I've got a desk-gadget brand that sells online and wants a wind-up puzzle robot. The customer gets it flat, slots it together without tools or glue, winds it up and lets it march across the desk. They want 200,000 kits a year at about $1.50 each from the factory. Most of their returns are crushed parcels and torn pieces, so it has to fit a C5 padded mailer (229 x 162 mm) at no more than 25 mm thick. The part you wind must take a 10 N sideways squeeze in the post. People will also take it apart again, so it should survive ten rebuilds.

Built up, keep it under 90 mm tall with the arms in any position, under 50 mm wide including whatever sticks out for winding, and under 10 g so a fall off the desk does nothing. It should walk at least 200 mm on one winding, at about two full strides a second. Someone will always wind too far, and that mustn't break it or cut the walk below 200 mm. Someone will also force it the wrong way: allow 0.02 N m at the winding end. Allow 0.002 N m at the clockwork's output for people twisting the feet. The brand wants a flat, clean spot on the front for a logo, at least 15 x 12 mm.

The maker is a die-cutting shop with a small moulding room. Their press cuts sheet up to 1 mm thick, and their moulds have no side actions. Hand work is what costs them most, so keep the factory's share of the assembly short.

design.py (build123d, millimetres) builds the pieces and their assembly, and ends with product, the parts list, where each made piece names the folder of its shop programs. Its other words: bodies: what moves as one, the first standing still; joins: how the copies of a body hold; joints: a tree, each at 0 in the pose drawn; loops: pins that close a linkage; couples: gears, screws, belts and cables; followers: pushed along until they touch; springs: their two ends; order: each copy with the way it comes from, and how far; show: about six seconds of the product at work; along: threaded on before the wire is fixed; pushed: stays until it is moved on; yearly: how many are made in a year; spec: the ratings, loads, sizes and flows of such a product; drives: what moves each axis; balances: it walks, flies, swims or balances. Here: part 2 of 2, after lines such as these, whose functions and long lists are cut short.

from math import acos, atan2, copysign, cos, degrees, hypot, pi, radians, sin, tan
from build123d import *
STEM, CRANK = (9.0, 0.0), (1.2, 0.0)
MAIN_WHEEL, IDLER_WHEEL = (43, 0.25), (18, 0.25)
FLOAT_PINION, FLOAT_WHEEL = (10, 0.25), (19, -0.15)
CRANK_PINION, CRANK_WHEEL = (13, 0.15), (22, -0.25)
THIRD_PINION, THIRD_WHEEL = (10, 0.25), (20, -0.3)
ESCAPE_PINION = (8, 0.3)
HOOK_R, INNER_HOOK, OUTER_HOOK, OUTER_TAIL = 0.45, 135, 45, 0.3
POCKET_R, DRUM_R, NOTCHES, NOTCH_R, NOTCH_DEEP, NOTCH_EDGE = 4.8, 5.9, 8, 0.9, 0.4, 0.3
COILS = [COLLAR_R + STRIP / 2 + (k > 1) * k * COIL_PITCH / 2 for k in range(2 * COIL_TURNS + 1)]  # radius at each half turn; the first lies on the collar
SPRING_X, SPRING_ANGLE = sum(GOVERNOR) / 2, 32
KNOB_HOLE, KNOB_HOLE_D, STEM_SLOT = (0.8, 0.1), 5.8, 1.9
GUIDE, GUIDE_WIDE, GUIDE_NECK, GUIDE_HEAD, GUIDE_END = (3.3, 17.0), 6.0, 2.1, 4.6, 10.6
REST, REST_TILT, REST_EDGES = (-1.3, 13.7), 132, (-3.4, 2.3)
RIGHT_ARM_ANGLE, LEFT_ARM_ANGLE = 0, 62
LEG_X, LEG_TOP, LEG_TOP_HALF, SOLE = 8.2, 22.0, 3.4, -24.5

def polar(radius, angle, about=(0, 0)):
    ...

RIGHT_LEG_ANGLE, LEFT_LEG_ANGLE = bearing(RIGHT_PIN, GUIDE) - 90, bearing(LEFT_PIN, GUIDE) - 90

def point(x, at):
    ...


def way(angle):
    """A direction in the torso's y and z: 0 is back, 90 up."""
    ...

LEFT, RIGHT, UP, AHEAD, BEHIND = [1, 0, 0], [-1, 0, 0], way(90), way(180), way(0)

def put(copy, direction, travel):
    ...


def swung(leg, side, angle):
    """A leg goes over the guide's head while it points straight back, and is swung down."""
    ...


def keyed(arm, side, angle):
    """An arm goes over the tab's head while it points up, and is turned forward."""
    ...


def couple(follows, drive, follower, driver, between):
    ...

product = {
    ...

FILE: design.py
    "loops": [
        {"between": ["right leg", "torso"], "type": "slot", "at": point(-LEG_X, GUIDE), "axis": LEFT, "along": way(RIGHT_LEG_ANGLE + 90)},
        {"between": ["left leg", "torso"], "type": "slot", "at": point(LEG_X, GUIDE), "axis": LEFT, "along": way(LEFT_LEG_ANGLE + 90)},
    ],
    "couples": [
        couple("floating gear", "crank", FLOAT_WHEEL, CRANK_PINION, ["Floating gear-1", "Crank gear-1"]),
        couple("idler", "floating gear", IDLER_WHEEL, FLOAT_PINION, ["Idler-1", "Floating gear-1"]),
        couple("stem", "idler", MAIN_WHEEL, IDLER_WHEEL, ["Main wheel-1", "Idler-1"]),
        couple("third gear", "crank", THIRD_PINION, CRANK_WHEEL, ["Third gear-1", "Crank gear-1"]),
        couple("escape wheel", "third gear", ESCAPE_PINION, THIRD_WHEEL, ["Escape wheel-1", "Third gear-1"]),
    ],
    "followers": [{"joint": "pallet", "between": ["Pallet-1", "Escape wheel-1"], "pushed": True}],
    "springs": [{"copy": "Mainspring-1", "from": ["torso", point(SPRING_X, polar(POCKET_R + NOTCH_DEEP / 2, SPRING_ANGLE - degrees((HOOK_R + OUTER_TAIL / 2) / POCKET_R), STEM))],
                 "to": ["stem", point(SPRING_X, polar(HOOK_R, SPRING_ANGLE + INNER_HOOK, polar(COILS[0] - HOOK_R, SPRING_ANGLE, STEM)))]}],
    # The mainspring between these two is the motor: rated at 2.5 turns and peak at 4, where lifting the toy takes 0.0001; it has no controller
    "drives": [{"joint": "crank", "by": ["Spring shell-1", "Main wheel-1"], "rated": 0.0003, "peak": 0.0005, "speed": 720}],
    "balances": True,  # it walks; it also stands by itself at any angle of the crank
    "order": [
        {"group": "arbor", "steps": [put("Stem-1", LEFT, 10), put("Main wheel-1", LEFT, 10)]},
        {"group": "crank", "steps": [put("Crankshaft-1", LEFT, 10), put("Crank gear-1", RIGHT, 14)]},
        put("Spring shell-1", LEFT, 10), put("Escape wheel-1", LEFT, 10), put("Pallet-1", LEFT, 10),
        # The spring is pushed out of its keeper ring into the pocket, and covered at once
        put("Mainspring-1", LEFT, 10), put("Middle plate-1", LEFT, 10),
        # The collar's cone opens the eye, which grips at any angle; the stem is turned back until the inner hook clicks in, and winding draws the outer one into a notch
        put("@arbor", LEFT, 28), put("Idler-1", LEFT, 10), put("Third gear-1", LEFT, 10), put("Floating gear-1", LEFT, 10), put("@crank", LEFT, 18),
        put("Gear shell-1", LEFT, 14), put("Knob-1", RIGHT, 8),  # then the posts are staked, and one die cranks both ends of the wire: the motor stays shut
        # From here on it is the buyer's puzzle
        put("Motor cradle-1", BEHIND, 26),
        {"put": ["Side plate-1"], "path": [[-7.5, 0, 0], [(STEM[0] - KNOB_HOLE[0]) * v for v in BEHIND], [-14, 0, 0]]},
        # Stem and arm rest leave the right leg no room to swing, so it is hung on the guide first. They go in together, and find their places in turn:
        # the rest's nose its mortise, 3 later the guide's, and the leg its pin only when the side plate holds both
        {"group": "right leg", "steps": [put("Leg guide-1", UP, 10), swung("Leg-1", RIGHT, RIGHT_LEG_ANGLE), put("Arm rest-1", way(REST_TILT), 8)]},
        put("@right leg", RIGHT, 40), put("Foot bar-1", way(RIGHT_LEG_ANGLE - 90), 10), put("Foot bar-2", way(RIGHT_LEG_ANGLE - 90), 10),
        put("Front plate-1", LEFT, 14), put("Back plate-1", LEFT, 14), put("Side plate-2", LEFT, 12), put("Shoulder plate-1", UP, 10),
        swung("Leg-2", LEFT, LEFT_LEG_ANGLE), put("Foot bar-3", way(LEFT_LEG_ANGLE - 90), 10), put("Foot bar-4", way(LEFT_LEG_ANGLE - 90), 10),
        put("Hip plate-1", AHEAD, 18), put("Chest plate-1", AHEAD, 6), keyed("Arm-1", RIGHT, RIGHT_ARM_ANGLE), keyed("Arm-2", LEFT, LEFT_ARM_ANGLE),
        {"group": "head", "steps": [put("Head keel-1", UP, 10), put("Face plate-1", UP, 15), put("Ear disc-1", RIGHT, 6), put("Ear disc-2", LEFT, 6)]},
        put("@head", UP, 25),
    ],
    "show": [{"move": {"right shoulder": 60, "left shoulder": -70}, "seconds": 1.2}, {"move": {"crank": 2160}, "seconds": 4, "steady": True},
             {"move": {"right shoulder": 0, "left shoulder": 0}, "seconds": 1}],
    "spec": {"grams": 8, "loads": [{"joint": "crank", "newton_metres": 0.002}, {"joint": "stem", "newton_metres": 0.02}]},
}
